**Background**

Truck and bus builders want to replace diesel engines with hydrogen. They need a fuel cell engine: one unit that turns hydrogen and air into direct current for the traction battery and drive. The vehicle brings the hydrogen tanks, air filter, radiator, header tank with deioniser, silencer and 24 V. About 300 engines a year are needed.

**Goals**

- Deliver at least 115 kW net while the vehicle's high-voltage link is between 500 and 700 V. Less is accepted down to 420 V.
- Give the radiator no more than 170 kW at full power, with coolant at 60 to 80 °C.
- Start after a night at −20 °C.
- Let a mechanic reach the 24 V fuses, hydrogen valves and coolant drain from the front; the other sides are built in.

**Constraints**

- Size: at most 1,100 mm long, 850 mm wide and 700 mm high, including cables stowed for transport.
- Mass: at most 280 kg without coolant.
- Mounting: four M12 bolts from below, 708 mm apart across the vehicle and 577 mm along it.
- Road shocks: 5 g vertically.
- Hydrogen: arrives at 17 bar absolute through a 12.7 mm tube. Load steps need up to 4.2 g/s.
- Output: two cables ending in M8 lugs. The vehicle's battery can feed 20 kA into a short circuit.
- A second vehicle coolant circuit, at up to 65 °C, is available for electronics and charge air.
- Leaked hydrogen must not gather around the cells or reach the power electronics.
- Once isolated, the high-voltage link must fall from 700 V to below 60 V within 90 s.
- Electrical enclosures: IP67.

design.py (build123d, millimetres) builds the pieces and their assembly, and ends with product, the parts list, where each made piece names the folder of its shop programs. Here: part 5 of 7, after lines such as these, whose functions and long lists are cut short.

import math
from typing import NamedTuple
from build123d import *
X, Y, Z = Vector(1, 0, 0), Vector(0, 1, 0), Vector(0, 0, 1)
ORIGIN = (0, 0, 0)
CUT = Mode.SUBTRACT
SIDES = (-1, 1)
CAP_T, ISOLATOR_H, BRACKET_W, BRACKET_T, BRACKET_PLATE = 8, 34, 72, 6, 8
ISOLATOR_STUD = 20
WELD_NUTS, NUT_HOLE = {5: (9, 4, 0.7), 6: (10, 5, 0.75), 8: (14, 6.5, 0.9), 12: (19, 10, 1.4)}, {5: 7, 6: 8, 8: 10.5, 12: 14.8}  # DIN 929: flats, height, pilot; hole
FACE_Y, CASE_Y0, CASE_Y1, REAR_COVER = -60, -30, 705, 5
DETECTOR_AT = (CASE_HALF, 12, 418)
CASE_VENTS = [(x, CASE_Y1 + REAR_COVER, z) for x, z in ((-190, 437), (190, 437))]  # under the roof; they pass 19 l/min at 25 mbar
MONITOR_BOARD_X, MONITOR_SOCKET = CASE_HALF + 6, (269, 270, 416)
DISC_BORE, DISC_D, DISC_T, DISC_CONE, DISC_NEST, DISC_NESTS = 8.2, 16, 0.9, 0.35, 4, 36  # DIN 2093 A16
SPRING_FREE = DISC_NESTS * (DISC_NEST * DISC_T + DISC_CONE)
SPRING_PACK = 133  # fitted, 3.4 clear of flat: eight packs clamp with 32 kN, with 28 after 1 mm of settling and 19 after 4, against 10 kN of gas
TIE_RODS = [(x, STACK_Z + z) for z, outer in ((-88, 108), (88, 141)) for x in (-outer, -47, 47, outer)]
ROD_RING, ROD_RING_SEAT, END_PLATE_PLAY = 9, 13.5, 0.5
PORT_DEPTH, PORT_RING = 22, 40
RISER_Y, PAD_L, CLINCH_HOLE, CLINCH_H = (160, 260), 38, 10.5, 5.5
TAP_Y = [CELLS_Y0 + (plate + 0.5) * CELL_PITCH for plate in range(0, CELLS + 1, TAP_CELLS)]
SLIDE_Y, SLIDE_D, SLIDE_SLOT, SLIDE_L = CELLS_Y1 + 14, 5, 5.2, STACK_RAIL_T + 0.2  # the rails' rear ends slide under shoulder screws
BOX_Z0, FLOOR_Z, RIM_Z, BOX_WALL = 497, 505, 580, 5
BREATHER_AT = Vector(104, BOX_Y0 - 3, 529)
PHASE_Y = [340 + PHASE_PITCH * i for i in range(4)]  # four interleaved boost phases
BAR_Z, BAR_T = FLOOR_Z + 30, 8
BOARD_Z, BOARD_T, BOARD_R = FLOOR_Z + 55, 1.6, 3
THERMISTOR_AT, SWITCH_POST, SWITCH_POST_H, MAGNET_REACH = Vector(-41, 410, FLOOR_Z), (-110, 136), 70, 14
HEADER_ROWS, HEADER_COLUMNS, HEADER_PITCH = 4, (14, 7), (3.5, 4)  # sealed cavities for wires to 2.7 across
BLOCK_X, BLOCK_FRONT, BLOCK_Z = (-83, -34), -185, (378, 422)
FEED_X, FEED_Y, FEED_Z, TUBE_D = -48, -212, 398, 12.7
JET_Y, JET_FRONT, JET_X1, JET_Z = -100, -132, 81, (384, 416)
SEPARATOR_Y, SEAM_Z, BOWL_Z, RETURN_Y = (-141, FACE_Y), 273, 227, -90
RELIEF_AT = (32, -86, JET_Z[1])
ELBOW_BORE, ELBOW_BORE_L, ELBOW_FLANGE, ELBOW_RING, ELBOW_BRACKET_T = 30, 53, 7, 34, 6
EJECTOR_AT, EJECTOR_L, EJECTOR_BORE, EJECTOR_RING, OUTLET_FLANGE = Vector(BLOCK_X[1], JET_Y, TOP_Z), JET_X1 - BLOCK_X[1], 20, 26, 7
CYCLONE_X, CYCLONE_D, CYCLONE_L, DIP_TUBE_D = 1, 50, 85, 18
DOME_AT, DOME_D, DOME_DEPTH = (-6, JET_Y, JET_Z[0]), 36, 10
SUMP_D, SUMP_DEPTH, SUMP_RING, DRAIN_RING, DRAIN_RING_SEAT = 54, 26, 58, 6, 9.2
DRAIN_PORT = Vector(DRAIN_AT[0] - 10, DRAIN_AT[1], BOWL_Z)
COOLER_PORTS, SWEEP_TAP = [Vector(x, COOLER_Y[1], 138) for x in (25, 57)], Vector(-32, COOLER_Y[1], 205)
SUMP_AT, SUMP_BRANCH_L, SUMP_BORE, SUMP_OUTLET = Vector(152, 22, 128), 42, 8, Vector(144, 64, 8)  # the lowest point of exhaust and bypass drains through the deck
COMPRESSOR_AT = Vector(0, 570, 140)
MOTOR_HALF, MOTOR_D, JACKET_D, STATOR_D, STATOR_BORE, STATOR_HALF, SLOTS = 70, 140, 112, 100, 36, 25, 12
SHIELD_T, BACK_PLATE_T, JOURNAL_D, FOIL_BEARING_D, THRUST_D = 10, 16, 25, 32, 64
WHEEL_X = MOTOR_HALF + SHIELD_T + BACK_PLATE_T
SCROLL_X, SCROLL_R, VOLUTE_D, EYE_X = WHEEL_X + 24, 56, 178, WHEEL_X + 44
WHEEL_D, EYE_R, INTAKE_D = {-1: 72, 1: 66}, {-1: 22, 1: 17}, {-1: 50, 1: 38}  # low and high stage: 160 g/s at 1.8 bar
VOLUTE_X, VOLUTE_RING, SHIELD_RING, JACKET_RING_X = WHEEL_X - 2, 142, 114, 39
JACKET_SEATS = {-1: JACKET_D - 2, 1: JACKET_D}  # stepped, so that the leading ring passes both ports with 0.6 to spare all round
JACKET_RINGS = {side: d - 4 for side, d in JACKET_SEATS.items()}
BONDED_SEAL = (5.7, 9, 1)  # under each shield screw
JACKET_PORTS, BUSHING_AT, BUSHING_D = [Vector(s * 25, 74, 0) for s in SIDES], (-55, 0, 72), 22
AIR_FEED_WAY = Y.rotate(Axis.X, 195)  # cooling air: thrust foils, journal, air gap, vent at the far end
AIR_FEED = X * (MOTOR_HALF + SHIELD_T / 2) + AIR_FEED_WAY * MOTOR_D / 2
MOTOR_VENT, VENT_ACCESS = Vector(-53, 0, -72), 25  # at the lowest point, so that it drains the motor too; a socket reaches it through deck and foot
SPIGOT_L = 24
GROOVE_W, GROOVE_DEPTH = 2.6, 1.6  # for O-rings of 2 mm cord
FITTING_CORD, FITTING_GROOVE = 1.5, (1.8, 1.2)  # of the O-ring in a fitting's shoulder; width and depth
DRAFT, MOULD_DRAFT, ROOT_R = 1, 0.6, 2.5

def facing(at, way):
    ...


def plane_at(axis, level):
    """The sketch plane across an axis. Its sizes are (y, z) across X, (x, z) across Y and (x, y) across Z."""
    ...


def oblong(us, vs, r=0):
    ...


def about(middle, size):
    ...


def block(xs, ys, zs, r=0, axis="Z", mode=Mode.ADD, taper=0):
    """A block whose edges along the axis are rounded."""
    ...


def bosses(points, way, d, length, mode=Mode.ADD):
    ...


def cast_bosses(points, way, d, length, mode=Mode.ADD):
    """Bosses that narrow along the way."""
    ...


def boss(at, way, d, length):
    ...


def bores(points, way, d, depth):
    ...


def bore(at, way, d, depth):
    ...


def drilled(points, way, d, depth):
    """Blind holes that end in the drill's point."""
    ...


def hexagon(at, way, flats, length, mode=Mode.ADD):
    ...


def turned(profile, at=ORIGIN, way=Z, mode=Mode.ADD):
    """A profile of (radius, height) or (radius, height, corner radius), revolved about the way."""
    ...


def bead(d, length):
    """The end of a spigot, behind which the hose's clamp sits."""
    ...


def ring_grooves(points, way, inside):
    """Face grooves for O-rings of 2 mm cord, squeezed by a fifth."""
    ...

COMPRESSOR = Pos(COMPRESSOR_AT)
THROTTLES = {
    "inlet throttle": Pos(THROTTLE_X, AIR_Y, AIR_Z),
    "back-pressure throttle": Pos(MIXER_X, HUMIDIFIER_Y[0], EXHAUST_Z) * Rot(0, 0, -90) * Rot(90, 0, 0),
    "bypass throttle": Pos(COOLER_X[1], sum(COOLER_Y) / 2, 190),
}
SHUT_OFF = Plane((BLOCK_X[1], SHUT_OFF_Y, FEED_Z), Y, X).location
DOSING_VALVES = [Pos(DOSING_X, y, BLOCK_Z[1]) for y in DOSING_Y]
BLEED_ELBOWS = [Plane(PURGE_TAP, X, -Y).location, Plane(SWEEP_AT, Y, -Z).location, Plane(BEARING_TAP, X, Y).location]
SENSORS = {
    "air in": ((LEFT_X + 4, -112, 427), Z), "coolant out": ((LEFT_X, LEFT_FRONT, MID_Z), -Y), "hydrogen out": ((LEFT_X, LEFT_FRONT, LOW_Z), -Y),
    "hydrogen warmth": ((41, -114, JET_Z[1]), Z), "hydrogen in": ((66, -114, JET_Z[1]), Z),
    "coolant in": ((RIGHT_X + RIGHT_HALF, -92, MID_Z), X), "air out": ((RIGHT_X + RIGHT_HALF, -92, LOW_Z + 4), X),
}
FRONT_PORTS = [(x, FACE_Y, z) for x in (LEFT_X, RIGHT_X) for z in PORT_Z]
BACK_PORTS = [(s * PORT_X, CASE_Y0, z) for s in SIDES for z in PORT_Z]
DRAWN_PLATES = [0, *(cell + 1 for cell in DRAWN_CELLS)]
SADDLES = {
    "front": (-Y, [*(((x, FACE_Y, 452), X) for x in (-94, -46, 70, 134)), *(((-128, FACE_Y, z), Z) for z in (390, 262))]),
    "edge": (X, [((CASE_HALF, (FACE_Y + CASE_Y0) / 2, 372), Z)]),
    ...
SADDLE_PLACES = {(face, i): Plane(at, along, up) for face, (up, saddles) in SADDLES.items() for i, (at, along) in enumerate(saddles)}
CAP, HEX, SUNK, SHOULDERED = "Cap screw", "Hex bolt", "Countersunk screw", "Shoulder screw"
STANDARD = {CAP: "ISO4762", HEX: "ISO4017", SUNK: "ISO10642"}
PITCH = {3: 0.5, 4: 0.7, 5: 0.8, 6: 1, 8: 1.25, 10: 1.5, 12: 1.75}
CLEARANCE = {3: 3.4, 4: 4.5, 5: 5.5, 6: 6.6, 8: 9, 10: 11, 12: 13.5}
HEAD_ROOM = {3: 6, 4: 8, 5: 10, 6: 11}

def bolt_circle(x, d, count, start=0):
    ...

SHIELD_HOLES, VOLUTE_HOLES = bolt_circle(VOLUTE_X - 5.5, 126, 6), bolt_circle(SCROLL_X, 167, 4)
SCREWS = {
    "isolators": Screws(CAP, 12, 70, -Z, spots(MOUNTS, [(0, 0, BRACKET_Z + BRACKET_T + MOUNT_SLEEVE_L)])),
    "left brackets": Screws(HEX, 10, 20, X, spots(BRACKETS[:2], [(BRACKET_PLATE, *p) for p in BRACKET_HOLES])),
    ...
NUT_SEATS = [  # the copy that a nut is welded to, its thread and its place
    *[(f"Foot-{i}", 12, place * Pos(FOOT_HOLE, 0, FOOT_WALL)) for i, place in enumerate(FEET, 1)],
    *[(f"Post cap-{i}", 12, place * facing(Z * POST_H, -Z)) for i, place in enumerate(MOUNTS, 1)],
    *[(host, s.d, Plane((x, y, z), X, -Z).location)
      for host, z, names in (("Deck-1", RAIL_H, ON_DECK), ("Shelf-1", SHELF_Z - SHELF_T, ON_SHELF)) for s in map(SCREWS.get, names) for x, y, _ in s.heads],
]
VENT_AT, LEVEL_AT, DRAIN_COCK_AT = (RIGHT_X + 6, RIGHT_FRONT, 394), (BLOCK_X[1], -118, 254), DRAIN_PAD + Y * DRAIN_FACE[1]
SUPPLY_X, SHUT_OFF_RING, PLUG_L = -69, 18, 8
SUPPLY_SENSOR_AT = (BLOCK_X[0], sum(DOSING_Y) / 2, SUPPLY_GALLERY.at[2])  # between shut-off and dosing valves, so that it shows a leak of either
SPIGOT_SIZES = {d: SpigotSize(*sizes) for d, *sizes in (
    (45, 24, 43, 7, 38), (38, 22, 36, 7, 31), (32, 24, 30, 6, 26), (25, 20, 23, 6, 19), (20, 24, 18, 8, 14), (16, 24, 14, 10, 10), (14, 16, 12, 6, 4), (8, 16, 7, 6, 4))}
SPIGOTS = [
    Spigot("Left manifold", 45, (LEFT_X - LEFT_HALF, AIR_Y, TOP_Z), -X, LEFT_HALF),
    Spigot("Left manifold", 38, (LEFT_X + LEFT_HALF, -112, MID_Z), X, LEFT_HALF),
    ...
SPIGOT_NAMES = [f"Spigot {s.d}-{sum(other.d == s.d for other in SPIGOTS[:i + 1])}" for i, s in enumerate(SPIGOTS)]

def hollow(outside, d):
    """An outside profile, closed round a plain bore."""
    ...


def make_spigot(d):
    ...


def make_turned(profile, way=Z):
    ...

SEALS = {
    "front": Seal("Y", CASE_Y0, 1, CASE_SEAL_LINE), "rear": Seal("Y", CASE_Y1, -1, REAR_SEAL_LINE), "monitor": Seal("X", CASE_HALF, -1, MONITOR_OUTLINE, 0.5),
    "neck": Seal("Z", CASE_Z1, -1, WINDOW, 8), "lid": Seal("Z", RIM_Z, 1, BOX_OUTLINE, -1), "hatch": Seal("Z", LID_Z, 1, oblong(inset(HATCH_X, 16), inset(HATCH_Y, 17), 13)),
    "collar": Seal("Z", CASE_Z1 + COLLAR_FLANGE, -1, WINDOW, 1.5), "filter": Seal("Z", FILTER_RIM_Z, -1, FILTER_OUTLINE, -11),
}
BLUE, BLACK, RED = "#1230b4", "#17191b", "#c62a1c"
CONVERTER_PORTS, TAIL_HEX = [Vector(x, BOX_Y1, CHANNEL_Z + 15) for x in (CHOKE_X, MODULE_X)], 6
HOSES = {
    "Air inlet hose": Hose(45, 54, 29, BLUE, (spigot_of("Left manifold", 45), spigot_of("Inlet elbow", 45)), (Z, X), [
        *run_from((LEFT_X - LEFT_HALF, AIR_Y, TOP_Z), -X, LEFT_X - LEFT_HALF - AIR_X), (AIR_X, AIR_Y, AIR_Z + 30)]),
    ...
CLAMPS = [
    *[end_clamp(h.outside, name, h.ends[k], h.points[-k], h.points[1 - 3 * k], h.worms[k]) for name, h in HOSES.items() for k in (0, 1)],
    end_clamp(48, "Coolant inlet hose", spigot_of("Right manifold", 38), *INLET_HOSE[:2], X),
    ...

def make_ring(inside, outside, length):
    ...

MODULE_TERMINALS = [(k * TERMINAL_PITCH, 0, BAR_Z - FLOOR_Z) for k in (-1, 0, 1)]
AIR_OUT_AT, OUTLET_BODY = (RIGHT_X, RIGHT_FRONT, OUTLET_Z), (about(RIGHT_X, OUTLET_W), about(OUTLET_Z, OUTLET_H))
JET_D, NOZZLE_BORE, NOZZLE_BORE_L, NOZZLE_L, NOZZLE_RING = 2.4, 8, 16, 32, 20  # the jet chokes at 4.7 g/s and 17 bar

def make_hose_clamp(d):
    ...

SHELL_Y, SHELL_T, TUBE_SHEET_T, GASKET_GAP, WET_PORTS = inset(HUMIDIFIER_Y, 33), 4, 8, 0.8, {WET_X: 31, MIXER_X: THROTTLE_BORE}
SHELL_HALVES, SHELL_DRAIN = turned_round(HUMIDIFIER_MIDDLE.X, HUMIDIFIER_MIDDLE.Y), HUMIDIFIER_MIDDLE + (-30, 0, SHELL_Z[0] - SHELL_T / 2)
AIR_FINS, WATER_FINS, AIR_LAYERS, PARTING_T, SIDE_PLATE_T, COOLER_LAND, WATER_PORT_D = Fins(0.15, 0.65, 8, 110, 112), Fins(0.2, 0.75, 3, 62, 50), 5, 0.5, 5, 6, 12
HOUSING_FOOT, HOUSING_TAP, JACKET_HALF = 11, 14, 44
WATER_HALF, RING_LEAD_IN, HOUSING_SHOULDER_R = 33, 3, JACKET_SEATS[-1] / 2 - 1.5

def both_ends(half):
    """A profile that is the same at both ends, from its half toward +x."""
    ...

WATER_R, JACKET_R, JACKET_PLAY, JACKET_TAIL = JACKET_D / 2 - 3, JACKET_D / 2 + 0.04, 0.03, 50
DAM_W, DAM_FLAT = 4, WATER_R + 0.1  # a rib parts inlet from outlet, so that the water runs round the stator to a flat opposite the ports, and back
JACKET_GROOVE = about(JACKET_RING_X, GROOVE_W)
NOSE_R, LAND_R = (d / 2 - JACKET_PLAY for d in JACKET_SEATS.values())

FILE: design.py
JACKET_OUTSIDE = [  # only the knurled land behind the last ring is tight, so that nothing scores a sealing surface
    (NOSE_R - 0.5, -JACKET_HALF), (NOSE_R, 1.5 - JACKET_HALF), (NOSE_R, -WATER_HALF / 2), (LAND_R, -WATER_HALF / 2),
    (LAND_R, JACKET_HALF - 1), (JACKET_R, JACKET_HALF), (JACKET_R, JACKET_TAIL)]
STATOR_SEAT = STATOR_D + 0.1  # the jacket is shrunk over the core as far as its shoulder, and staked behind it
JACKET_BORE = [(STATOR_D / 2 + r, x) for r, x in ((1, -JACKET_HALF), (1, -STATOR_HALF - 1), (0, -STATOR_HALF - 1), (0, STATOR_HALF), (-1.5, STATOR_HALF), (-1.5, JACKET_TAIL))]
STAKES = bolt_circle(-STATOR_HALF, STATOR_D + 1, 6)


def make_cooling_jacket(staked=True):
    with BuildPart() as jacket:
        turned([*JACKET_OUTSIDE, *JACKET_BORE[::-1]], way=X)
        for side, seat in JACKET_SEATS.items():
            turned(oblong((WATER_R, JACKET_D), (DAM_W / 2, WATER_HALF)), way=X * side, mode=CUT)
            turned(oblong((seat / 2 - GROOVE_DEPTH, JACKET_D), JACKET_GROOVE), way=X * side, mode=CUT)
        block(about(0, DAM_W), (-JACKET_D, -DAM_FLAT), about(0, JACKET_D), mode=CUT)
        if staked:
            bosses(STAKES, -X, 2.5, 1)
    return jacket.part


def stator_slots(half, mode):
    with BuildSketch(Plane.YZ) as slots:
        with PolarLocations(30, SLOTS):
            Polygon((-9, -3), (9, -7), (9, 7), (-9, 3), align=None)
    extrude(slots.sketch, half, both=True, mode=mode)


def make_stator_core(stock=0):
    with BuildPart() as core:
        turned(oblong((STATOR_BORE / 2, STATOR_SEAT / 2 + stock), (-STATOR_HALF, STATOR_HALF)), way=X)
        stator_slots(STATOR_HALF, CUT)
        with BuildSketch(Plane.YZ):
            with PolarLocations(STATOR_BORE / 2 + 1, SLOTS):
                Rectangle(6, 2)
        extrude(amount=STATOR_HALF, both=True, mode=CUT)
    return core.part


def make_stator_winding():
    with BuildPart() as winding:
        stator_slots(STATOR_HALF + 3, Mode.ADD)
        for s in SIDES:
            turned(oblong((20, 44), (STATOR_HALF + 2, STATOR_HALF + 18), 3), way=X * s)
    return winding.part


SHIELD_X, NOSE_X, BEARING_X, BEARING_L = MOTOR_HALF + SHIELD_T, 48, 53, 25
SNAP_RING, SNAP_GROOVE = (28.6, 33.2, 1.5), (BEARING_X - 1.6, BEARING_X)  # SB 32
SHIELD_OUTSIDE = [(22, NOSE_X), (22, MOTOR_HALF - 3, 4), (JACKET_D / 2 - 0.02, MOTOR_HALF - 3), (JACKET_D / 2 - 0.02, MOTOR_HALF), (MOTOR_D / 2, MOTOR_HALF)]
FOIL_SEAT_D = FOIL_BEARING_D - 0.03  # the aluminium still grips the bearing at 150 C
SHIELD_BORE = [(FOIL_BEARING_D / 2 + 0.4, NOSE_X), (FOIL_SEAT_D / 2, NOSE_X + 1), (FOIL_SEAT_D / 2, BEARING_X + BEARING_L), (14, BEARING_X + BEARING_L), (14, SHIELD_X)]
THRUST_ROOM = [(THRUST_D / 2 + 1, SHIELD_X), (THRUST_D / 2 + 1, SHIELD_X + 9), (10.15, SHIELD_X + 9), (10.15, WHEEL_X)]
PLATE_NECK = [(MOTOR_D / 2, SHIELD_X), (MOTOR_D / 2, SHIELD_X + 5), (VOLUTE_D / 2, SHIELD_X + 5)]
PLATE_PILOT = [(SCROLL_R - 0.06, WHEEL_X), (SCROLL_R - 0.06, VOLUTE_X), (VOLUTE_D / 2, VOLUTE_X)]
DOWELS, DOWEL_D, DOWEL_L = bolt_circle(SHIELD_X, 96, 2, 90), 4, 10
AIR_FEED_L, AIR_FEED_TAP, AIR_JET, AIR_JET_D = 42, 10, X * SHIELD_X + AIR_FEED_WAY * (THRUST_D / 2 - 1), 4
THRUST_FOIL = (28, 58, 1.95)
# The tabs of both thrust foils lie in notches of the back plate, which centre them, take their drag and let them grow
FOIL_TABS, FOIL_TAB_W, FOIL_TAB_T, FOIL_NOTCH_W, FOIL_NOTCH_R = 3, 5.8, 1.2, 6, (28, 37)
THRUST_ROOM_L = THRUST_ROOM[1][1] - SHIELD_X


def make_bearing_shield():
    with BuildPart() as shield:
        turned([*SHIELD_OUTSIDE, (MOTOR_D / 2, SHIELD_X), *SHIELD_BORE[::-1]], way=X)
        turned(oblong((0, SNAP_RING[1] / 2), SNAP_GROOVE), way=X, mode=CUT)
        ring_grooves([X * MOTOR_HALF], X, SHIELD_RING)
        bores(SHIELD_HOLES, -X, CLEARANCE[5], 22)
        drilled(DOWELS, -X, DOWEL_D, DOWEL_L / 2 + 1)
        drilled([AIR_FEED], -AIR_FEED_WAY, 6 - PITCH[6], AIR_FEED_L)
        bore(AIR_FEED, -AIR_FEED_WAY, 6, AIR_FEED_TAP)
        drilled([AIR_JET], -X, AIR_JET_D, SHIELD_T / 2)
    return shield.part


def make_snap_ring():
    inside, outside, t = SNAP_RING
    with BuildPart() as ring:
        turned(oblong((inside / 2, outside / 2), (0, t)))
        block((0, outside), about(0, 8), (0, t), mode=CUT)
    return ring.part


def make_thrust_foil():  # its pads and bump strips are left out
    inside, outside, t = THRUST_FOIL
    root, tip = FOIL_NOTCH_R
    with BuildPart() as foil:
        turned(oblong((inside / 2, outside / 2), (0, t)), way=X)
        with BuildSketch(Plane.YZ):
            with PolarLocations((root + tip) / 2, FOIL_TABS):
                Rectangle(tip - root, FOIL_TAB_W)
        extrude(amount=FOIL_TAB_T)
    return foil.part


def make_back_plate():
    """Closes the thrust bearing's room, centres the volute and is the diffuser's rear wall."""
    root, tip = FOIL_NOTCH_R
    with BuildPart() as plate:
        turned([*THRUST_ROOM, *PLATE_PILOT, *PLATE_NECK[::-1]], way=X)
        with BuildSketch(plane_at("X", SHIELD_X)):
            with PolarLocations((root + tip) / 2, FOIL_TABS):
                SlotCenterToCenter(tip - root, FOIL_NOTCH_W)
        extrude(amount=THRUST_ROOM_L, mode=CUT)
        ring_grooves([X * VOLUTE_X], -X, VOLUTE_RING)
        ring_grooves([X * SHIELD_X], X, SHIELD_RING)
        bores(SHIELD_HOLES, -X, CLEARANCE[5], BACK_PLATE_T)
        bores([p - X * BONDED_SEAL[2] for p in SHIELD_HOLES], X, HEAD_ROOM[5], 7)
        bores(VOLUTE_HOLES, -X, 5, SCROLL_X - SHIELD_X)
        drilled(DOWELS, X, DOWEL_D, DOWEL_L / 2 + 1)
    return plate.part


WHEEL_BORE, WHEEL_NOSE_R, WHEEL_LIP, BLADES, BLADE_T, INDUCER_TWIST = 10, 8, 0.2, 9, 1.2, 45
SHOULDER_X, HUB_X, NUT_X, STUB_D = SHIELD_X + 2, WHEEL_X + 0.5, WHEEL_X + 26, WHEEL_BORE + 0.03
SHAFT_HALF, RELIEF_X, RELIEF_D, JOURNAL_R = NUT_X + 9, (NUT_X - 4, NUT_X - 1), 6.2, JOURNAL_D / 2 - 0.03
SHAFT_TIP, CENTRE_DEPTH = [(4, SHAFT_HALF - 1), (3, SHAFT_HALF)], 2.6
# The sleeve is shrunk over the magnets, the shaft's collar and the end ring. At 110,000 rpm it still grips each with over 30 MPa,
# so it centres the magnets and passes their torque to the shaft: 40 N m by the collar alone, for the 2.4 needed
MAGNET_D, MAGNET_L, ROTOR_D, ROTOR_BORE, ROTOR_COLLAR = 30.1, STATOR_HALF, 35, 30, 8
MAGNET_BORE, END_RING_BORE, ROTOR_HALF = JOURNAL_D + 0.02, JOURNAL_D - 0.04, STATOR_HALF + ROTOR_COLLAR
# Runner and shaft sleeve are pressed 0.03 tight on seats of their own, a step above the impellers'. At 110,000 rpm the disc's bore opens by 0.05,
# but 8 mm of its hub stay tight and keep it centred. The rotor is trimmed to G2.5 in its bearings, on the two nuts, before the volutes go on
HUB_D, HUB_BORE, RUNNER_X = 20, 11, SHOULDER_X + 5
HUB_SEAT_D = HUB_BORE + 0.03
STUB_SEATS = [(HUB_SEAT_D / 2, SHOULDER_X), (HUB_SEAT_D / 2, HUB_X - 1.5), (STUB_D / 2, HUB_X - 0.3), (STUB_D / 2, RELIEF_X[0])]


def make_rotor_shaft():
    stub = [(JOURNAL_R, SHOULDER_X), *STUB_SEATS, *[(RELIEF_D / 2, x) for x in RELIEF_X], (4, RELIEF_X[1])]
    seat = [(JOURNAL_D / 2, ROTOR_HALF), (JOURNAL_R, ROTOR_HALF)]
    with BuildPart() as shaft:
        turned(both_ends([*seat, *stub, *SHAFT_TIP, (1.5, SHAFT_HALF), (0, SHAFT_HALF - CENTRE_DEPTH)]), way=X)
        boss(X * -ROTOR_HALF, X, MAGNET_D, ROTOR_COLLAR)
    return shaft.part


def make_rotor_magnet():
    """Magnetised across its diameter, with two poles, once the rotor is balanced."""
    return make_ring(MAGNET_BORE, MAGNET_D, MAGNET_L)


def make_rotor_end_ring():
    return make_ring(END_RING_BORE, MAGNET_D, ROTOR_COLLAR)


def make_rotor_sleeve():
    return make_ring(ROTOR_BORE, ROTOR_D, 2 * ROTOR_HALF)


def make_thrust_runner():
    return make_turned(hollow([(THRUST_D / 2, SHOULDER_X), (THRUST_D / 2, RUNNER_X), (HUB_D / 2, RUNNER_X), (HUB_D / 2, HUB_X)], HUB_BORE), X)


def make_shaft_sleeve():
    return make_turned(oblong((HUB_BORE / 2, HUB_D / 2), (SHOULDER_X, HUB_X)), X)


def shroud(side, gap):
    """The line of the blade tips from the wheel's rim to its eye."""
    return [(WHEEL_D[side] / 2 + gap, WHEEL_X + 6 + gap), (EYE_R[side] + gap, WHEEL_X + 8 + gap, 11 - gap), (EYE_R[side] + gap, NUT_X - 2)]


def make_impeller(side):
    """Backswept blades that twist forward toward the eye; the two wheels face away from each other, so they are of opposite hand."""
    r = WHEEL_D[side] / 2
    with BuildPart() as blade:
        for share in (0, 0.5, 1):
            with BuildSketch(Plane.YZ.offset(HUB_X + share * (NUT_X - HUB_X)).rotated((side * INDUCER_TWIST * share ** 2, 0, 0))):
                with BuildLine():
                    faces = [ThreePointArc((6, y), (22, y - side * 2), (r, 1.25 * y - side * 12)) for y in about(0, BLADE_T)]
                    for end in (0, 1):
                        Line(faces[0] @ end, faces[1] @ end)
                make_face()
        loft()
    with BuildPart() as wheel:
        with Locations(*[Rot(360 * i / BLADES, 0, 0) for i in range(BLADES)]):
            add(blade.part)
        turned([(0, HUB_X + 1), (r, HUB_X + 1), *shroud(side, 0), (0, NUT_X - 2)], way=X, mode=Mode.INTERSECT)
        turned([(0, HUB_X), (r + WHEEL_LIP, HUB_X), (r + WHEEL_LIP, HUB_X + 1.5), (WHEEL_NOSE_R, HUB_X + 3, 16), (WHEEL_NOSE_R, NUT_X), (0, NUT_X)], way=X)
        bore(X * HUB_X, X, WHEEL_BORE, NUT_X - HUB_X)
    return wheel.part


def make_low_stage_impeller():
    return make_impeller(-1)


def make_high_stage_impeller():
    return make_impeller(1)


SCROLL_OUT, SCROLL_BORE, SCROLL_THROAT, SCROLL_WALL, OUTLET_L = Vector(SCROLL_X, 0, SCROLL_R), 33, 30, 4.5, 80
GATE_PAD, EYE_SHOULDER = Vector(SCROLL_X, 0, -93), EYE_X + 2


def volute_bore(side):
    """What the lathe cuts: the pilot, the diffuser's front wall, the shroud and the eye."""
    gap, mouth = shroud(side, 0.4), EYE_R[side] - 0.5
    return [(SCROLL_R, VOLUTE_X), (SCROLL_R, gap[0][1]), *gap, (mouth, EYE_X), (mouth, EYE_X + SPIGOT_L)]


def volute_outside(side, stock=0):
    """Parted through the middle of the scroll and its outlet."""
    face, r, eye = VOLUTE_X - stock, SCROLL_BORE / 2 + SCROLL_WALL, EYE_X + SPIGOT_L
    neck, hub = INTAKE_D[side] / 2, EYE_R[side] + 6
    tip = [(neck + stock, EYE_SHOULDER + stock), (neck - 0.5 + stock, eye + stock), (0, eye + stock)] if stock else [(neck, EYE_SHOULDER), *bead(2 * neck, eye), (0, eye)]
    with BuildPart() as volute:
        turned([(0, face), (SCROLL_R + r - 0.5, face), (SCROLL_R + r + 0.3, SCROLL_X, 60), (SCROLL_R + r - 0.3, SCROLL_X + r, 18), (SCROLL_R - r + 0.3, SCROLL_X + r, 17),
                (SCROLL_R - r - 0.3, SCROLL_X + 0.5, 3), (hub, SCROLL_X + 0.5, 3), (hub - 0.7, EYE_SHOULDER + stock), *tip], way=X)
        turned([(0, 0), (19, 0), *bead(38, OUTLET_L + SPIGOT_L), (0, OUTLET_L + SPIGOT_L)], SCROLL_OUT, Y * -side)
        fillet(volute.edges().filter_by(GeomType.BSPLINE), ROOT_R)
        cast_bosses(VOLUTE_HOLES + bolt_circle(SCROLL_X, 152, len(VOLUTE_HOLES)), -X, 17, SCROLL_X - face)
        for end in (SCROLL_X - 11, SCROLL_X + 1.5):
            block((SCROLL_X, end), about(0, 17), (GATE_PAD.Z - 1, GATE_PAD.Z + (10 if end < SCROLL_X else 4)), axis="X", taper=2 * DRAFT)
    return volute.part


def volute_room(side, beyond=0):  # a collector of even section
    with BuildPart() as room:
        turned(oblong(about(SCROLL_R, SCROLL_BORE), about(SCROLL_X, SCROLL_BORE), 14), way=X)
        turned(oblong((SCROLL_R - 10, SCROLL_R - 2), (WHEEL_X, SCROLL_X)), way=X)
        boss(SCROLL_OUT, Y * -side, SCROLL_THROAT, OUTLET_L + SPIGOT_L + beyond)
    return room.part


def make_volute(side):
    with BuildPart() as volute:
        add(volute_outside(side))
        add(volute_room(side), mode=CUT)
        bore(GATE_PAD, -Z, 40, 2)
        turned([(0, VOLUTE_X), *volute_bore(side), (0, EYE_X + SPIGOT_L)], way=X, mode=CUT)
        bores(VOLUTE_HOLES, -X, CLEARANCE[5], SCROLL_X - VOLUTE_X)
    return volute.part


def make_low_stage_volute():
    return make_volute(-1)


def make_high_stage_volute():
    return make_volute(1)


# Standard parts

def make_screw(kind, d, length):
    with BuildPart() as screw:
        boss(ORIGIN, -Z, d, length)
        if kind == HEX:
            hexagon(ORIGIN, Z, 1.6 * d, 0.64 * d)
        elif kind == SHOULDERED:
            turned([(0, -SLIDE_L), (SLIDE_D / 2, -SLIDE_L), (SLIDE_D / 2, 0), (4.5, 0), (4.5, d, 0.5), (0, d)])
            hexagon((0, 0, d), -Z, 2.5, 0.55 * d, CUT)
        elif kind == CAP:
            head, key = {3: (5.5, 2.5), 4: (7, 3), 5: (8.5, 4), 6: (10, 5), 8: (13, 6), 12: (18, 10)}[d]
            turned([(0, 0), (head / 2, 0), (head / 2, 0.9 * d), (0.45 * head, d), (0, d)])
            hexagon((0, 0, d), -Z, key, 0.55 * d, CUT)
        else:
            turned([(0, 0), (1.12 * d, 0), (d / 2, -0.62 * d), (0, -0.62 * d)])
            hexagon(ORIGIN, -Z, 2 * d / 3, 0.45 * d, CUT)
    return screw.part

def make_nut(d, flats, height, collar=0):
    with BuildPart() as nut:
        hexagon(ORIGIN, Z, flats, height)
        boss(ORIGIN, Z, flats - 1, height + collar)
        bore(ORIGIN, Z, d, height + collar)
    return nut.part


def make_weld_nut(d):
    flats, height, pilot = WELD_NUTS[d]
    with BuildPart() as nut:
        hexagon(ORIGIN, Z, flats, height)
        boss(ORIGIN, -Z, NUT_HOLE[d] - 0.2, pilot)
        bore(Z * height, -Z, d, height + pilot)
    return nut.part


def make_gallery_plug(d):  # its taper of 1 in 16 is left out
    with BuildPart() as plug:
        boss(ORIGIN, -Z, d, min(d, PLUG_L))
        hexagon(ORIGIN, -Z, d / 2, 0.4 * d, CUT)
    return plug.part


def plugged(hole):
    return facing(Vector(hole.at) + hole.way, -hole.way)


def make_o_ring(inside, cord_d=2):
    with BuildPart() as ring:
        Torus((inside + cord_d) / 2, cord_d / 2)
    return ring.part


# Lists of repeated bought parts

def every(name, count, first=1):
    return [f"{name}-{first + i}" for i in range(count)]


def screws(name):
    """All copies of one size of screw."""
    sets = [s for s in SCREWS.values() if s.name == name]
    screw = make_screw(*sets[0][:3])
    return [facing(p, -s.way) * screw for s in sets for p in s.heads]


def screws_of(key):
    own, earlier = SCREWS[key], list(SCREWS.values())[:list(SCREWS).index(key)]
    return every(own.name, len(own.heads), 1 + sum(len(s.heads) for s in earlier if s.name == own.name))


def weld_nuts(d):
    return copies(make_weld_nut(d), [place for _, size, place in NUT_SEATS if size == d])


NUT_HOSTS = {f"Weld nut M{d}-{sum(other[1] == d for other in NUT_SEATS[:i + 1])}": host for i, (host, d, _) in enumerate(NUT_SEATS)}


def conical_washers(d):
    washer = make_ring(d + 0.4, 2 * d + 2, d / 4)  # drawn as pressed flat
    return [facing(p, s.way) * washer for s in SCREWS.values() if s.washer and s.d == d for p in s.heads]


def washers_of(key):
    own, earlier = SCREWS[key], list(SCREWS.values())[:list(SCREWS).index(key)]
    return every(f"Conical washer M{own.d}", len(own.heads), 1 + sum(len(s.heads) for s in earlier if s.washer and s.d == own.d))


def spigots(d):
    return copies(make_spigot(d), [facing(s.at, s.way) for s in SPIGOTS if s.d == d])


def press_spigots(host):
    return [put(s.way, name, travel=20) for name, s in zip(SPIGOT_NAMES, SPIGOTS) if s.host == host]


def in_groove(at, way):
    """The place of an O-ring whose groove runs that way into the face."""
    return facing(Vector(at) + way * GROOVE_DEPTH / 2, way)


FITTINGS = {  # thread, and the places of the shoulder
    "Sensor": (12, [facing(*port) for port in SENSORS.values()]), "Level sensor": (12, [facing(LEVEL_AT, -X)]), "Hydrogen detector": (12, [facing(DETECTOR_AT, X)]),
    "Breather": (12, [facing(BREATHER_AT, -Y)]), "Monitor socket": (12, [Pos(MONITOR_SOCKET)]),
    "Vent valve": (12, [*(facing(p, Y) for p in CASE_VENTS), COMPRESSOR * facing(MOTOR_VENT, -Z)]),
    "Relief valve": (12, [Pos(RELIEF_AT)]), "Drain cock": (12, [facing(DRAIN_COCK_AT, -Y)]), "Feed elbow": (14, [facing((FEED_X, BLOCK_FRONT, FEED_Z), -Y)]),
    "Dosing valve": (16, DOSING_VALVES), "Hose tail": (16, [facing(p, Y) for p in CONVERTER_PORTS]),
    "Bleed elbow": (8, BLEED_ELBOWS), "Bleed tail": (8, [facing(SWEEP_TAP, Y)]), "Lead bushing": (BUSHING_D, [COMPRESSOR * Pos(BUSHING_AT)]),
    "Supply sensor": (12, [facing(SUPPLY_SENSOR_AT, -X)]), "Float drain": (8, [half * facing(SHELL_DRAIN, -Z) for half in SHELL_HALVES]),
}
SHOULDERS = [(f"{name}-{i}", d, place) for name, (d, places) in FITTINGS.items() for i, place in enumerate(places, 1)]


def fittings(piece, name):
    return copies(piece, FITTINGS[name][1])


def fitting_rings(d):
    return copies(make_o_ring(d, FITTING_CORD), [place * Pos(0, 0, FITTING_GROOVE[1] / 2) for _, size, place in SHOULDERS if size == d])


def screw_in(fitting, *its_parts, travel=900):
    """A fitting, with its O-ring before it."""
    i, (_, d, place) = next(item for item in enumerate(SHOULDERS) if item[1][0] == fitting)
    ring = f"Fitting O-ring {d}-{sum(other[1] == d for other in SHOULDERS[:i + 1])}"
    return [put(place.z_axis.direction, ring, travel=10), put(place.z_axis.direction, fitting, *its_parts, travel=travel)]


def hose_clamps(d):
    clamp = make_hose_clamp(d)
    return [c.place * clamp for c in CLAMPS if c.d == d]


CLAMP_NAMES = [f"Hose clamp {c.d}-{sum(other.d == c.d for other in CLAMPS[:i + 1])}" for i, c in enumerate(CLAMPS)]


def copies(piece, places):
    return [place * piece for place in places]


def on_rods(piece, y, way=Y):
    return copies(piece, [facing((x, y, z), way) for x, z in TIE_RODS])


def thread(d, at, way, length, male=False, pitch=None):
    return {"male": male, "d": d, "pitch": pitch or PITCH[d], "from": Vector(at), "to": Vector(at) + way * length}


def stud(d, length, pitch=None):
    return [thread(d, ORIGIN, -Z, length, True, pitch)]


def tapped(key, grip, length):
    s = SCREWS[key]
    return [thread(s.d, Vector(p) + s.way * (s.washer + grip), s.way, length) for p in s.heads]


def named(name):
    """A copy by its name; a piece's name stands for its first copy."""
    return name if name[0] == "@" or name.rpartition("-")[2].isdigit() else name + "-1"


def put(way, *names, travel=900):
    return {"put": [named(n) for n in names], "from": way, "travel": travel}


def lead_in(path, *names):
    return {"put": [named(n) for n in names], "path": path}


def in_place(how, *names):
    return {"put": [named(n) for n in names], "in_place": how}


def group(name, first, *steps):
    return {"group": name, "steps": [{"put": [named(first)]}, *steps]}


def fasten(*keys):
    washers = [put(-SCREWS[k].way, *washers_of(k), travel=10) for k in keys if SCREWS[k].washer]
    return washers + [put(-SCREWS[k].way, *screws_of(k), travel=SCREWS[k].length + 5) for k in keys]


def fasten_aside(key, asides):
    """Screws that come in from the side, under something that stands over them."""
    s = SCREWS[key]
    return [lead_in([-s.way * (s.length + 2), aside, -s.way * 400], name) for name, aside in zip(screws_of(key), asides)]


def saddle_of(face, i):
    return f"Tie saddle-{list(SADDLE_PLACES).index((face, i)) + 1}"


def mount_saddles(*faces):
    return [step for face in faces for up, saddles in [SADDLES[face]]
            for step in (put(up, *(saddle_of(face, i) for i in range(len(saddles))), travel=20), *fasten(f"{face} saddles"))]


def close_clamps(*hoses):
    return in_place("opened", *(name for name, c in zip(CLAMP_NAMES, CLAMPS) if c.hose in hoses))


def fit(hose, way):
    """A hose is pushed on, and its clamps are opened and closed round it."""
    return [put(way, hose, travel=30), close_clamps(hose)]


def slide_into(hose, unit):
    """A short hose goes on its rear spigot first; the next unit is lowered in front of it and slid back into it."""
    return [put(-Y, hose, travel=30), lead_in([Z * 0.5, Y * -(SPIGOT_L - 2), Z * 400], unit)]


def sleeved(hose, sleeve, way):
    return [group(hose.lower(), hose, in_place("threaded", sleeve)), put(way, f"@{hose.lower()}", travel=30)]


def weld_nuts_on(piece, way):
    return put(way, *(nut for nut, host in NUT_HOSTS.items() if host.startswith(piece)), travel=15)


def fit_throttle(name):
    i, way = list(THROTTLES).index(name) + 1, THROTTLES[name].x_axis.direction
    return [put(way, f"Throttle O-ring-{i}", travel=10), put(way, *(f"Throttle {part}-{i}" for part in ("body", "cover", "disc"))), *fasten(name)]


def pile(way, *names):
    return [put(way, name) for name in names]


def joined(how, host, *names):
    return [[named(name), named(host), how] for name in names]


def paired(how, names, hosts):
    return [[name, host, how] for name, host in zip(names, hosts)]


# Parts list

def made(material, finish, *names, **more):
    return {name: {"folder": name.lower().replace(" ", "_").replace("-", "_"), "material": material, "finish": finish, **more} for name in names}


def bought(what, material, finish, grams=None, threads=(), **more):
    return {"bought": what, "material": material, "finish": finish, **({"grams": grams} if grams else {}), **({"threads": threads} if threads else {}), **more}


BLACK_PAINT, GREY_PAINT, ANODISED, PLASTIC, RUBBER, ORANGE = "black paint", "#b4b4b6 paint", "black anodised", "black plastic", "black rubber", "#f2762a plastic"
STAINLESS, BRIGHT, PLATED, NYLON, EPDM = "stainless steel 316", "stainless steel", "zinc steel", "PA6-GF30", "rubber EPDM"
FACE_RINGS = {  # inside diameter, and each groove's place and way
    PORT_RING: [*((p, Y) for p in FRONT_PORTS), *((p, -Y) for p in BACK_PORTS), (DOME_AT, -Z)], ROD_RING: [((x, FACE_Y, z), Y) for x, z in TIE_RODS],
    ELBOW_RING: [(AIR_OUT_AT, Y)], SHUT_OFF_RING: [(SHUT_OFF.position, -X)], NOZZLE_RING: [(EJECTOR_AT, X)], EJECTOR_RING: [(EJECTOR_AT + X * EJECTOR_L, -X)],
    SUMP_RING: [((CYCLONE_X, JET_Y, SEAM_Z), -Z)], DRAIN_RING: [(DRAIN_PORT + Z * 0.5, Z)], VOLUTE_RING: [(COMPRESSOR_AT + X * s * VOLUTE_X, X * -s) for s in SIDES],
    **{ring: [(COMPRESSOR_AT + X * (s * JACKET_RING_X - GROOVE_DEPTH / 2), X)] for s, ring in JACKET_RINGS.items()},
    SHIELD_RING: [(COMPRESSOR_AT + X * s * x, X * s) for s in SIDES for x in (MOTOR_HALF, SHIELD_X)],
}
THROTTLE = "air throttle DN33 with spur gear motor, return spring and angle sensor, 24 V 20 W, LIN"
THERMOSTAT, PUMP = "three-way coolant valve with worm gear motor, 24 V 20 W, LIN", "coolant pump with canned motor and its drive, 420 to 700 V 1500 W, CAN"
SHUT_OFF_VALVE, DOSING_VALVE = "hydrogen shut-off solenoid valve, spring closed, 24 V 18 W", "hydrogen proportional solenoid valve, spring closed, 24 V 25 W"
BLEED_VALVE, FUSE_BOX = "heated purge solenoid valve, spring closed, 24 V 12 W", "sealed fuse and relay box, 24 V, with 5 A blade fuses"
AUX_PLUG = "sealed two-pole high-voltage socket with its angled plug and lever, 1000 V 60 A, cable to 11 across"
INVERTER_PLUG = "sealed two-pole high-voltage socket with its latched angled plug, 1000 V 80 A, 2 x 16 mm2 screened cable to 18 across"
CONTROLLER_PLUGS, UNIT_PLUGS = ("Controller plug", "Units plug"), ("Auxiliary plug-1", "Inverter plug-1", "Auxiliary plug-2")


def face_rings(inside):
    return copies(make_o_ring(inside), [in_groove(*groove) for groove in FACE_RINGS[inside]])


def stand_off_threads(d, length):
    return [*stud(d, 8), thread(d, Z * length, -Z, 11)]


MADE = {
    **made("structural steel S355", BLACK_PAINT, "Cross plate", "Cross rail", "Side rail", "Deck", "Post", "Post cap", "Mount plate", "Mount sleeve"),
    **made("mild steel S235", BLACK_PAINT, "Foot", "Mount arm", "Shelf"),
    **made("aluminium 5083", "aluminium", "Left wall", "Right wall", "Case floor", "Case cover", "Rear cover", "Humidifier shell", "Humidifier foot", "Tube sheet"),
    **made("aluminium 5083", GREY_PAINT, "Hatch"),
    **made("aluminium 6061-T6", "aluminium", "Front plate", "End plate", "Front sill", "Case sill", "Case lintel", "Channel cover", "Inlet elbow", "Outlet elbow", "Diffuser", "Dip tube",
           "Bearing shield", "Back plate", "Front cap", "Rear cap", "Inlet tank", "Outlet tank", *(f"Spigot {d}" for d in SPIGOT_SIZES)),
    **made("aluminium 6061-T6", ANODISED, "Left manifold", "Right manifold", "Valve block", "Ejector", "Ejector outlet", "Separator", "Separator bowl", "Tube stay"),
    **made("aluminium 6061-T6", "aluminium", "Cooling jacket", set=True),
    **made("aluminium 6063-T6", "aluminium", "Motor housing"),
    **made("aluminium 5052-H32", "aluminium", "Cooler leg", "Humidifier baffle"),
    **made("aluminium 3003-H14", "aluminium", "Air fins", "Water fins", "Water frame", "Port bar", "Closing bar", "Side plate", "Port plate"),
    **made("aluminium 3003 brazing sheet", "aluminium", "Parting sheet"),
    **made("aluminium 2618", "aluminium", "Low-stage impeller", "High-stage impeller"),
    **made("aluminium A356", GREY_PAINT, "Converter box", "Converter lid", "Monitor cover"),
    **made("aluminium A356", "aluminium", "Low-stage volute", "High-stage volute"),
    **made("aluminium A356", "nickel", "Filter bowl", "Filter head"),
    **made("stainless steel 316L", BRIGHT, "Half plate", "Feed tube", "Nozzle"),
    **made(STAINLESS, BRIGHT, "Exhaust tee", "Filter screen"),
    **made("stainless steel 304", BRIGHT, "Elbow bracket", "Valve plate", "Choke clip", "Shoe shim"),
    **made("stainless steel 17-4PH", BRIGHT, "Rotor shaft", "Rotor end ring", "Shaft sleeve", "Thrust runner"),
    **made("alloy steel 42CrMo4", PLATED, "Tie rod"),
    **made("titanium grade 5", "titanium", "Rotor sleeve"),
    **made("magnet SmCo", "steel", "Rotor magnet"),
    **made("electrical steel NO20", "steel", "Stator core"),
    **made("copper winding", "copper", "Stator winding", "Choke winding"),
    **made("copper ETP", "tin", "Negative collector", "Positive collector", "Input bar", "Minus bar", "Output bar", "Choke input lead", "Choke output lead"),
    **made("phosphor bronze", "gold", "Pick-up spring", flexible=True),
    **made("G10 laminate", "#b9c79a plastic", "Front insulator", "Rear insulator", "Tongue pad", "Pick-up rail", "Guide rail", "Stack shoe"),
    **made("pultruded GRP", "#b9c79a plastic", "Pick-up rod"),
    **made("insulation winding", "#e4dcc0 plastic", "Choke former"),
    **made("aramid paper", "#e4dcc0 plastic", "Choke cheek", "Choke barrier"),
    **made("PTFE", "white plastic", "Rod sleeve"),
    **made("PBT-GF30 V0", PLASTIC, "Terminal collar", "Controller housing", "Controller lid"),
    **made("silicone", f"{BLUE} plastic", "Exhaust mixer"),
    **made("cast polyurethane", RUBBER, "Terminal potting"),
    **made(EPDM, RUBBER, "Humidifier gasket", "Collar dam"),
    **made("foam", RUBBER, "Controller gasket"),
    **made("FR4", "green plastic", "Pick-up board", "Monitor board", "Converter board", "Controller board"),
}
BOUGHT = {
    **{s.name: {"bought": f"{STANDARD[s.kind]} M{s.d}x{s.length}", "finish": PLATED} for s in SCREWS.values() if s.kind in STANDARD},
    "Shoulder screw M4x20": bought("shoulder screw 5 x 12 with M4 thread", STAINLESS, BRIGHT, 4, [thread(4, Z * -SLIDE_L, -Z, 20 - SLIDE_L, True)]),
    **{f"Weld nut M{d}": bought(f"weld nut DIN 929 M{d}", "mild steel S235", "steel", threads=[thread(d, Z * -pilot, Z, height + pilot)]) for d, (_, height, pilot) in WELD_NUTS.items()},
    **{f"Conical washer M{d}": bought(f"conical washer DIN 6796 for M{d}", "spring steel", PLATED) for d in (6, 8)},
    "Lid washer": {"bought": "ISO7089 M6"}, "Foot washer": {"bought": "ISO7089 M5"}, "Tie nut": {"bought": "ISO4032 M8"},
    "Rod nut": bought("flanged cap nut M8", STAINLESS, BRIGHT, threads=[thread(8, ORIGIN, Z, 10)]),
    "Clinch nut": bought("self-clinching nut M8", "steel C45", PLATED, threads=[thread(8, Z * -CLINCH_H, Z, CLINCH_H + 2.2)]),
    **{f"{stage}-stage nut": bought(f"all-metal lock nut M8, {hand} hand", STAINLESS, BRIGHT, threads=[thread(8, ORIGIN, Z, 7)]) for stage, hand in (("Low", "left"), ("High", "right"))},
    "Eye bolt": bought("lifting eye bolt M8", "steel C45", PLATED, 45, stud(8, 13)),
    "Dowel": bought("dowel pin 4 x 10", "steel C45", "steel"),
    "Snap ring": bought("snap ring SB 32", "spring steel", "blackened steel", flexible=True),
    "Spring pack": bought(f"pack of {DISC_NESTS * DISC_NEST} greased disc springs DIN 2093 A16, nested in fours, {SPRING_FREE:.1f} free, 4 kN at {SPRING_PACK}", "spring steel", "blackened steel"),
    "Shelf spacer": bought("spacer 12 x 6.6 x 6", "aluminium 6061-T6", "aluminium"),
    "Board spacer": bought("spacer 8 x 4.3 x 6", "aluminium 6061-T6", "aluminium"),
    "Bar post": bought("insulating stand-off M6 x 30, 1000 V", "PBT-GF30 V0", "red plastic", 28, stand_off_threads(6, BAR_Z - FLOOR_Z)),
    "Board post": bought("insulating stand-off M4 x 55", NYLON, PLASTIC, 6, stand_off_threads(4, BOARD_Z - FLOOR_Z)),
    "Switch post": bought("insulating stand-off M4 x 70", NYLON, PLASTIC, 7, stand_off_threads(4, SWITCH_POST_H)),
    "Filter mesh": bought("woven wire cloth, 100 mesh, wire 0.1, openings 0.15, 36 % open, die cut", STAINLESS, BRIGHT, 2),
    "Screen post": bought("stand-off M4 x 11", STAINLESS, BRIGHT, threads=stud(4, 4)),
    "Sealing washer": bought("bonded seal M5, 5.7 x 9 x 1, with an FKM lip", STAINLESS, BRIGHT),
    "Isolator": bought("rubber mount 70 x 34 with M12 stud and M12 hole", "rubber NR", RUBBER, 280, [*stud(12, ISOLATOR_STUD), thread(12, Z * ISOLATOR_H, -Z, 18)]),
    **{f"Gallery plug {d}": bought(f"taper plug DIN 906 M{d} x 1", STAINLESS, BRIGHT, threads=stud(d, min(d, PLUG_L), 1)) for d in (6, 8, 10)},
    **{f"O-ring {d}": bought(f"O-ring {d} x 2", "rubber FKM" if d in (VOLUTE_RING, SHIELD_RING) else EPDM, RUBBER) for d in FACE_RINGS},
    **{f"Fitting O-ring {d}": bought(f"O-ring {d} x {FITTING_CORD}", EPDM, RUBBER) for d, _ in FITTINGS.values()},
    "Throttle O-ring": bought(f"O-ring {PORT_RING} x 2", "rubber FKM", RUBBER),
    **{f"{name.capitalize()} seal": bought("sealing cord 2 x 2.4", EPDM, RUBBER) for name in (*SEALS, "cover", "cartridge")},
    **{name: bought(f"formed silicone hose with aramid plies, bore {h.inside}", "silicone", f"{h.colour} plastic") for name, h in HOSES.items()},
    "Coolant inlet hose": bought("formed silicone hose with four aramid plies, bore 38, branch 20, 4 bar", "silicone", f"{BLACK} plastic"),
    "Deioniser hose": bought("formed silicone hose with aramid plies, bore 20", "silicone", f"{BLACK} plastic"),
    "Bypass hose": bought("formed silicone hose with aramid plies, bore 38, branch 8", "silicone", f"{BLACK} plastic"),
    "Sump hose": bought("formed silicone hose, bore 8", "silicone", f"{BLACK} plastic"),
    **{f"{name} sleeve": bought("braided chafe sleeve for a 48 mm hose", "fabric", RUBBER, 15) for name in ("Air", "Inlet", "Outlet")},
    **{f"Hose clamp {c.d}": bought(f"worm drive hose clip for {c.d} mm", "stainless steel 304", BRIGHT, flexible=True) for c in CLAMPS},
    "Sleeve tie": bought("ball lock tie 4.6", "stainless steel 304", BRIGHT, flexible=True),
    **{f"{name} tie": bought("cable tie 3.6", "PA6", PLASTIC, flexible=True) for name in ("Transit", "Cable")},
    "Tie saddle": bought("cable tie saddle for M4", "PA6", "white plastic"),
    **{f"{name} joiner": bought(f"hose joiner {d}", "PPS-GF40", PLASTIC) for name, d in (("Sump", SUMP_BORE), ("Hose", 14), ("Return", 16), ("Deioniser", 20), ("Radiator", 32))},
    **{f"{name} cover": bought("soft transit cap", "TPE", "#e8a21c plastic") for name in ("Exhaust", "Radiator", "Vent")},
    "Membrane assembly": bought("membrane electrode assembly, 322 cm2, in a PEN frame with seals", "PET", PLASTIC, 28),
    "End pad": bought("carbon paper pad in a PEN frame with blind seals", "PET", PLASTIC, 16),
    "Cell pack": bought("30 membrane assemblies and 30 bipolar plates, stacked", "stainless steel 316L", "steel", 3500),
    "Breather": bought("membrane breather M12 x 1.5, IP67", STAINLESS, BRIGHT, 18, stud(12, 7, 1.5)),
    "Monitor socket": bought("M12 panel socket, 4 pins", "brass C360", "nickel", 16, stud(12, 8, 1.5)),
    "Sensor": bought("pressure and temperature sensor, 5 V, both values on one signal line", STAINLESS, BRIGHT, 45, stud(12, 8, 1.5)),
    "Supply sensor": bought("hydrogen pressure sensor 25 bar, 24 V, LIN", STAINLESS, BRIGHT, 45, stud(12, 8, 1.5)),
    "Level sensor": bought("water level sensor, 5 V", STAINLESS, BRIGHT, 45, stud(12, 8, 1.5)),
    "Hydrogen detector": bought("hydrogen sensor 0 to 4 %, 5 V", STAINLESS, BRIGHT, 45, stud(12, 8, 1.5)),
    "Air flow meter": bought("hot-film air flow sensor 200 g/s, 24 V, CAN", "PBT-GF30", PLASTIC, 160),
    "Choke core": bought("powder E core 76 x 53 x 50", "sintered steel", "dark grey paint"),
    "Choke pad": bought("self-adhesive insulating thermal gap pad 60 x 32 x 5, 6 W/mK", "rubber", "grey rubber", 35),
    "Power module": bought("silicon carbide half bridge, 62 mm, 1200 V 400 A", "PBT-GF30 V0", "white plastic", 340, [thread(6, at, -Z, 11) for at in MODULE_TERMINALS]),
    "Gate connector": bought("board connector for three 2.8 tabs, 32 high", "PBT-GF30 V0", PLASTIC, 3),
    "Link capacitor": bought("film capacitor 1000 uF 900 V with laminated terminals", "PBT-GF30 V0", PLASTIC, 3600, tapped("fuse in", 4, 8) + tapped("link plus", 0, 8)),
    "Contactor": bought("sealed contactor 1000 V 300 A, coil 24 V 6 W", "PBT-GF30 V0", PLASTIC, 650, tapped("contactor poles", 4, 13)),
    "Output fuse": bought("bolted fuse 315 A 800 V DC, 20 kA", "porcelain", "white plastic", 190),
    "Auxiliary fuses": bought("holder with fuses of 63, 20 and 6 A, 800 V DC", "PBT-GF30 V0", PLASTIC, 260),
    "Current sensor": bought("Hall current sensor 900 A, 5 V", "PBT-GF30 V0", PLASTIC, 70),
    "Phase sensor": bought("Hall current sensor 400 A with overcurrent output, 5 V, 250 kHz, insulated for 1000 V", "PBT-GF30 V0", PLASTIC, 20),
    "Precharge relay": bought("sealed relay 1000 V 20 A, coil 24 V 3 W", "PBT-GF30 V0", PLASTIC, 110),
    "Precharge resistor": bought("aluminium-clad resistor 47 ohm, 300 J a pulse", "aluminium 6063-T6", "aluminium", 70),
    "Bleed resistor": bought("aluminium-clad resistor 22 kilohm 50 W", "aluminium 6063-T6", "aluminium", 70),
    "Thermistor": bought("thermistor 10 kilohm on a lug", "copper", "tin", 3),
    "Hatch switch": bought("reed switch with M4 stud", NYLON, PLASTIC, 6, stud(4, 8)),
    "Hatch magnet": bought("disc magnet 10 x 8", "magnet SmCo", "nickel"),
    "Output socket": bought("sealed two-pole high-voltage socket, 1000 V 250 A", "PA6-GF30 V0", ORANGE, 260, tapped("output minus", BAR_T, 13) + tapped("output plus", 4, 13)),
    "Output plug": bought("angled two-pole high-voltage plug with lever and interlock, 1000 V 250 A", "PA6-GF30 V0", ORANGE, 340),
    "Signal socket": bought("sealed panel socket, 6 pins", NYLON, PLASTIC, 22), "Signal plug": bought("sealed plug, 6 pins", NYLON, PLASTIC, 18),
    "Interlock socket": bought("sealed panel socket, 2 pins", NYLON, PLASTIC, 10), "Interlock plug": bought("sealed plug, 2 pins", NYLON, PLASTIC, 8),
    "Auxiliary plug": bought(AUX_PLUG, "aluminium A380", "nickel", 110), "Plug lever": bought(AUX_PLUG, NYLON, PLASTIC, 8),
    "Inverter plug": bought(INVERTER_PLUG, "PA6-GF30 V0", ORANGE, 160),
    "Vehicle plug": bought("sealed plug, 6 pins, 13 A", NYLON, PLASTIC, 22),
    **{name: bought(f"sealed header with its plug, {HEADER_ROWS * columns} pins at 3.5 x 4, 8 A, wires to 2.7 across", "PBT-GF30", PLASTIC, 5 * columns)
       for name, columns in zip(CONTROLLER_PLUGS, HEADER_COLUMNS)},
    "Cable lug": bought("tubular cable lug 70 mm2 M8", "copper", "tin", 40),
    "Fuse box": bought(FUSE_BOX, NYLON, PLASTIC, 420), "Fuse box lid": bought(FUSE_BOX, NYLON, PLASTIC, 55),
    "Hose tail": bought("hose tail 16, M16 x 1.5", STAINLESS, BRIGHT, threads=stud(16, 10, 1.5)),
    "Bleed tail": bought("hose tail 6 with a 1 mm orifice, M8 x 1", STAINLESS, BRIGHT, threads=stud(8, 8, 1)),
    "Air tail": bought("hose tail 6, M6, with thread sealant", STAINLESS, BRIGHT, threads=stud(6, 7)),
    "Bleed elbow": bought("adjustable hose elbow 6 with lock nut, M8 x 1", STAINLESS, BRIGHT, threads=stud(8, 6, 1)),
    "Feed elbow": bought("adjustable twin-ferrule elbow 1/2 in with lock nut, M14 x 1.5", STAINLESS, BRIGHT, threads=[thread(14, Y * (BLOCK_FRONT - FEED_Y), Y, 8, True, 1.5)]),
    "Tube union": bought("twin-ferrule union 1/2 in", STAINLESS, BRIGHT), "Tube clip": bought("P clip 1/2 in", "stainless steel 304", BRIGHT, flexible=True),
    "Vent valve": bought("one-way umbrella vent valve M12 x 1.5, bore 9, opens at 20 mbar, 250 l/min at 100 mbar, IP67", STAINLESS, BRIGHT, 20, stud(12, 7, 1.5)),
    "Lead bushing": bought("sealed lead bushing M22 x 1.5", "brass C360", "nickel", threads=stud(BUSHING_D, 12, 1.5)),
    "Float drain": bought("float drain M8 x 1", "PPS-GF40", PLASTIC, 25, stud(8, SHELL_T, 1)),
    "Relief valve": bought("hydrogen relief valve DN8, opens at 2 bar, M12 x 1.5", STAINLESS, BRIGHT, 40, stud(12, 8, 1.5)),
    "Check valve": bought("check valve, hose 6 to 14", STAINLESS, BRIGHT, 35),
    "Drain cock": bought("drain cock M12 x 1.5", "PPS-GF40", PLASTIC, 25, stud(12, 10, 1.5)),
    "Fibre cartridge": bought("hollow-fibre humidifier cartridge 96 x 104 x 120", "PPSU", "white plastic", 550),
    "Journal foil": bought("foil journal bearing 25 x 32 x 25", "nickel alloy 625", "steel", 45), "Thrust foil": bought("foil thrust bearing 28 x 58 with three locating tabs", "nickel alloy 625", "steel", 20),
    "Throttle body": bought(THROTTLE, "aluminium A380", "aluminium", 260), "Throttle cover": bought(THROTTLE, NYLON, PLASTIC, 190), "Throttle disc": bought(THROTTLE, STAINLESS, BRIGHT, 20),
    "Thermostat valve": bought(THERMOSTAT, "aluminium A380", "aluminium", 700), "Thermostat motor": bought(THERMOSTAT, NYLON, PLASTIC, 280),
    "Thermostat rotor": bought(THERMOSTAT, "PPS-GF40", PLASTIC, 50),
    "Coolant pump": bought(PUMP, "aluminium A380", "aluminium", 5400), "Pump impeller": bought(PUMP, "PPS-GF40", PLASTIC, 300),
    "Coolant heater": bought("PTC coolant heater 420 to 700 V 7000 W with thermostat and thermal cut-out, CAN", "aluminium A380", BLACK_PAINT, 2400),
    "Compressor inverter": bought("water-cooled inverter 420 to 700 V, 55 A in, 75 A a phase and 90 at peak, CAN", "aluminium A380", "aluminium", 6000),
    "Shut-off valve": bought(SHUT_OFF_VALVE, "stainless steel 430", "#55585e paint", 320), "Shut-off plunger": bought(SHUT_OFF_VALVE, "stainless steel 430", BRIGHT, 15),
    "Dosing valve": bought(DOSING_VALVE, "stainless steel 430", PLASTIC, 380, stud(16, 8, 1.5)), "Dosing plunger": bought(DOSING_VALVE, "stainless steel 430", BRIGHT, 15),
    "Coil nut": bought(DOSING_VALVE, "aluminium 6061-T6", "aluminium", 8),
    "Bleed valve": bought(BLEED_VALVE, "PPS-GF40", PLASTIC, 120), "Bleed plunger": bought(BLEED_VALVE, "stainless steel 430", BRIGHT, 3),
}


# Joins

LAYERS, PHASES = range(1, AIR_LAYERS + 1), range(1, len(PHASE_Y) + 1)
JOINS = [
    *[[nut, host, "weld"] for nut, host in NUT_HOSTS.items()],
    *[[name, named(s.host), "press"] for name, s in zip(SPIGOT_NAMES, SPIGOTS)],
    *[[name, named(c.hose), "clamp"] for name, c in zip(CLAMP_NAMES, CLAMPS)], *[[named(c.hose), c.on, "clamp"] for c in CLAMPS if c.on],
    # Frame and case
    *[join for i in range(4) for join in joined(
        "weld", f"Post-{i + 1}", f"Foot-{i + 1}", f"Post cap-{i + 1}", f"Cross plate-{i % 2 + 1}", f"Side rail-{i // 2 + 1}", f"Cross rail-{i % 2 * 2 + 1}")],
    *joined("weld", "Cross rail-2", *every("Side rail", 2)), *joined("weld", "Deck", *every("Cross rail", 3)), *paired("weld", every("Mount arm", 4), every("Mount plate", 4)),
    *joined("weld", "Case floor", "Left wall", "Right wall", "Case sill"), *joined("weld", "Case sill", "Left wall", "Right wall"), *joined("weld", "Case cover", "Case lintel"),
    *joined("weld", "Front sill", "Case floor", "Left wall", "Right wall"),
    # Stack
    *[[f"Half plate-{i}", f"Half plate-{i + 1}", "weld"] for i in range(1, 2 * len(DRAWN_PLATES), 2)],
    *paired("press", every("Clinch nut", 4), 2 * ["Negative collector-1", "Positive collector-1"]), *joined("glue", "Negative collector", "Tongue pad"),
    *joined("solder", "Pick-up board", *every("Pick-up spring", len(TAP_Y))), *joined("glue", "Pick-up rail", *every("Pick-up rod", 2)),
    *paired("press", every("Tie rod", 8), every("Rod sleeve", 8)), *joined("glue", "Terminal potting", "Terminal collar", "Collar dam", "Negative collector", "Positive collector"),
    # Converter and controller
    *joined("stir", "Converter box", "Channel cover"), *joined("glue", "Converter box", *every("Choke core", 8), *every("Choke pad", 4)), *joined("glue", "Hatch", "Hatch magnet"),
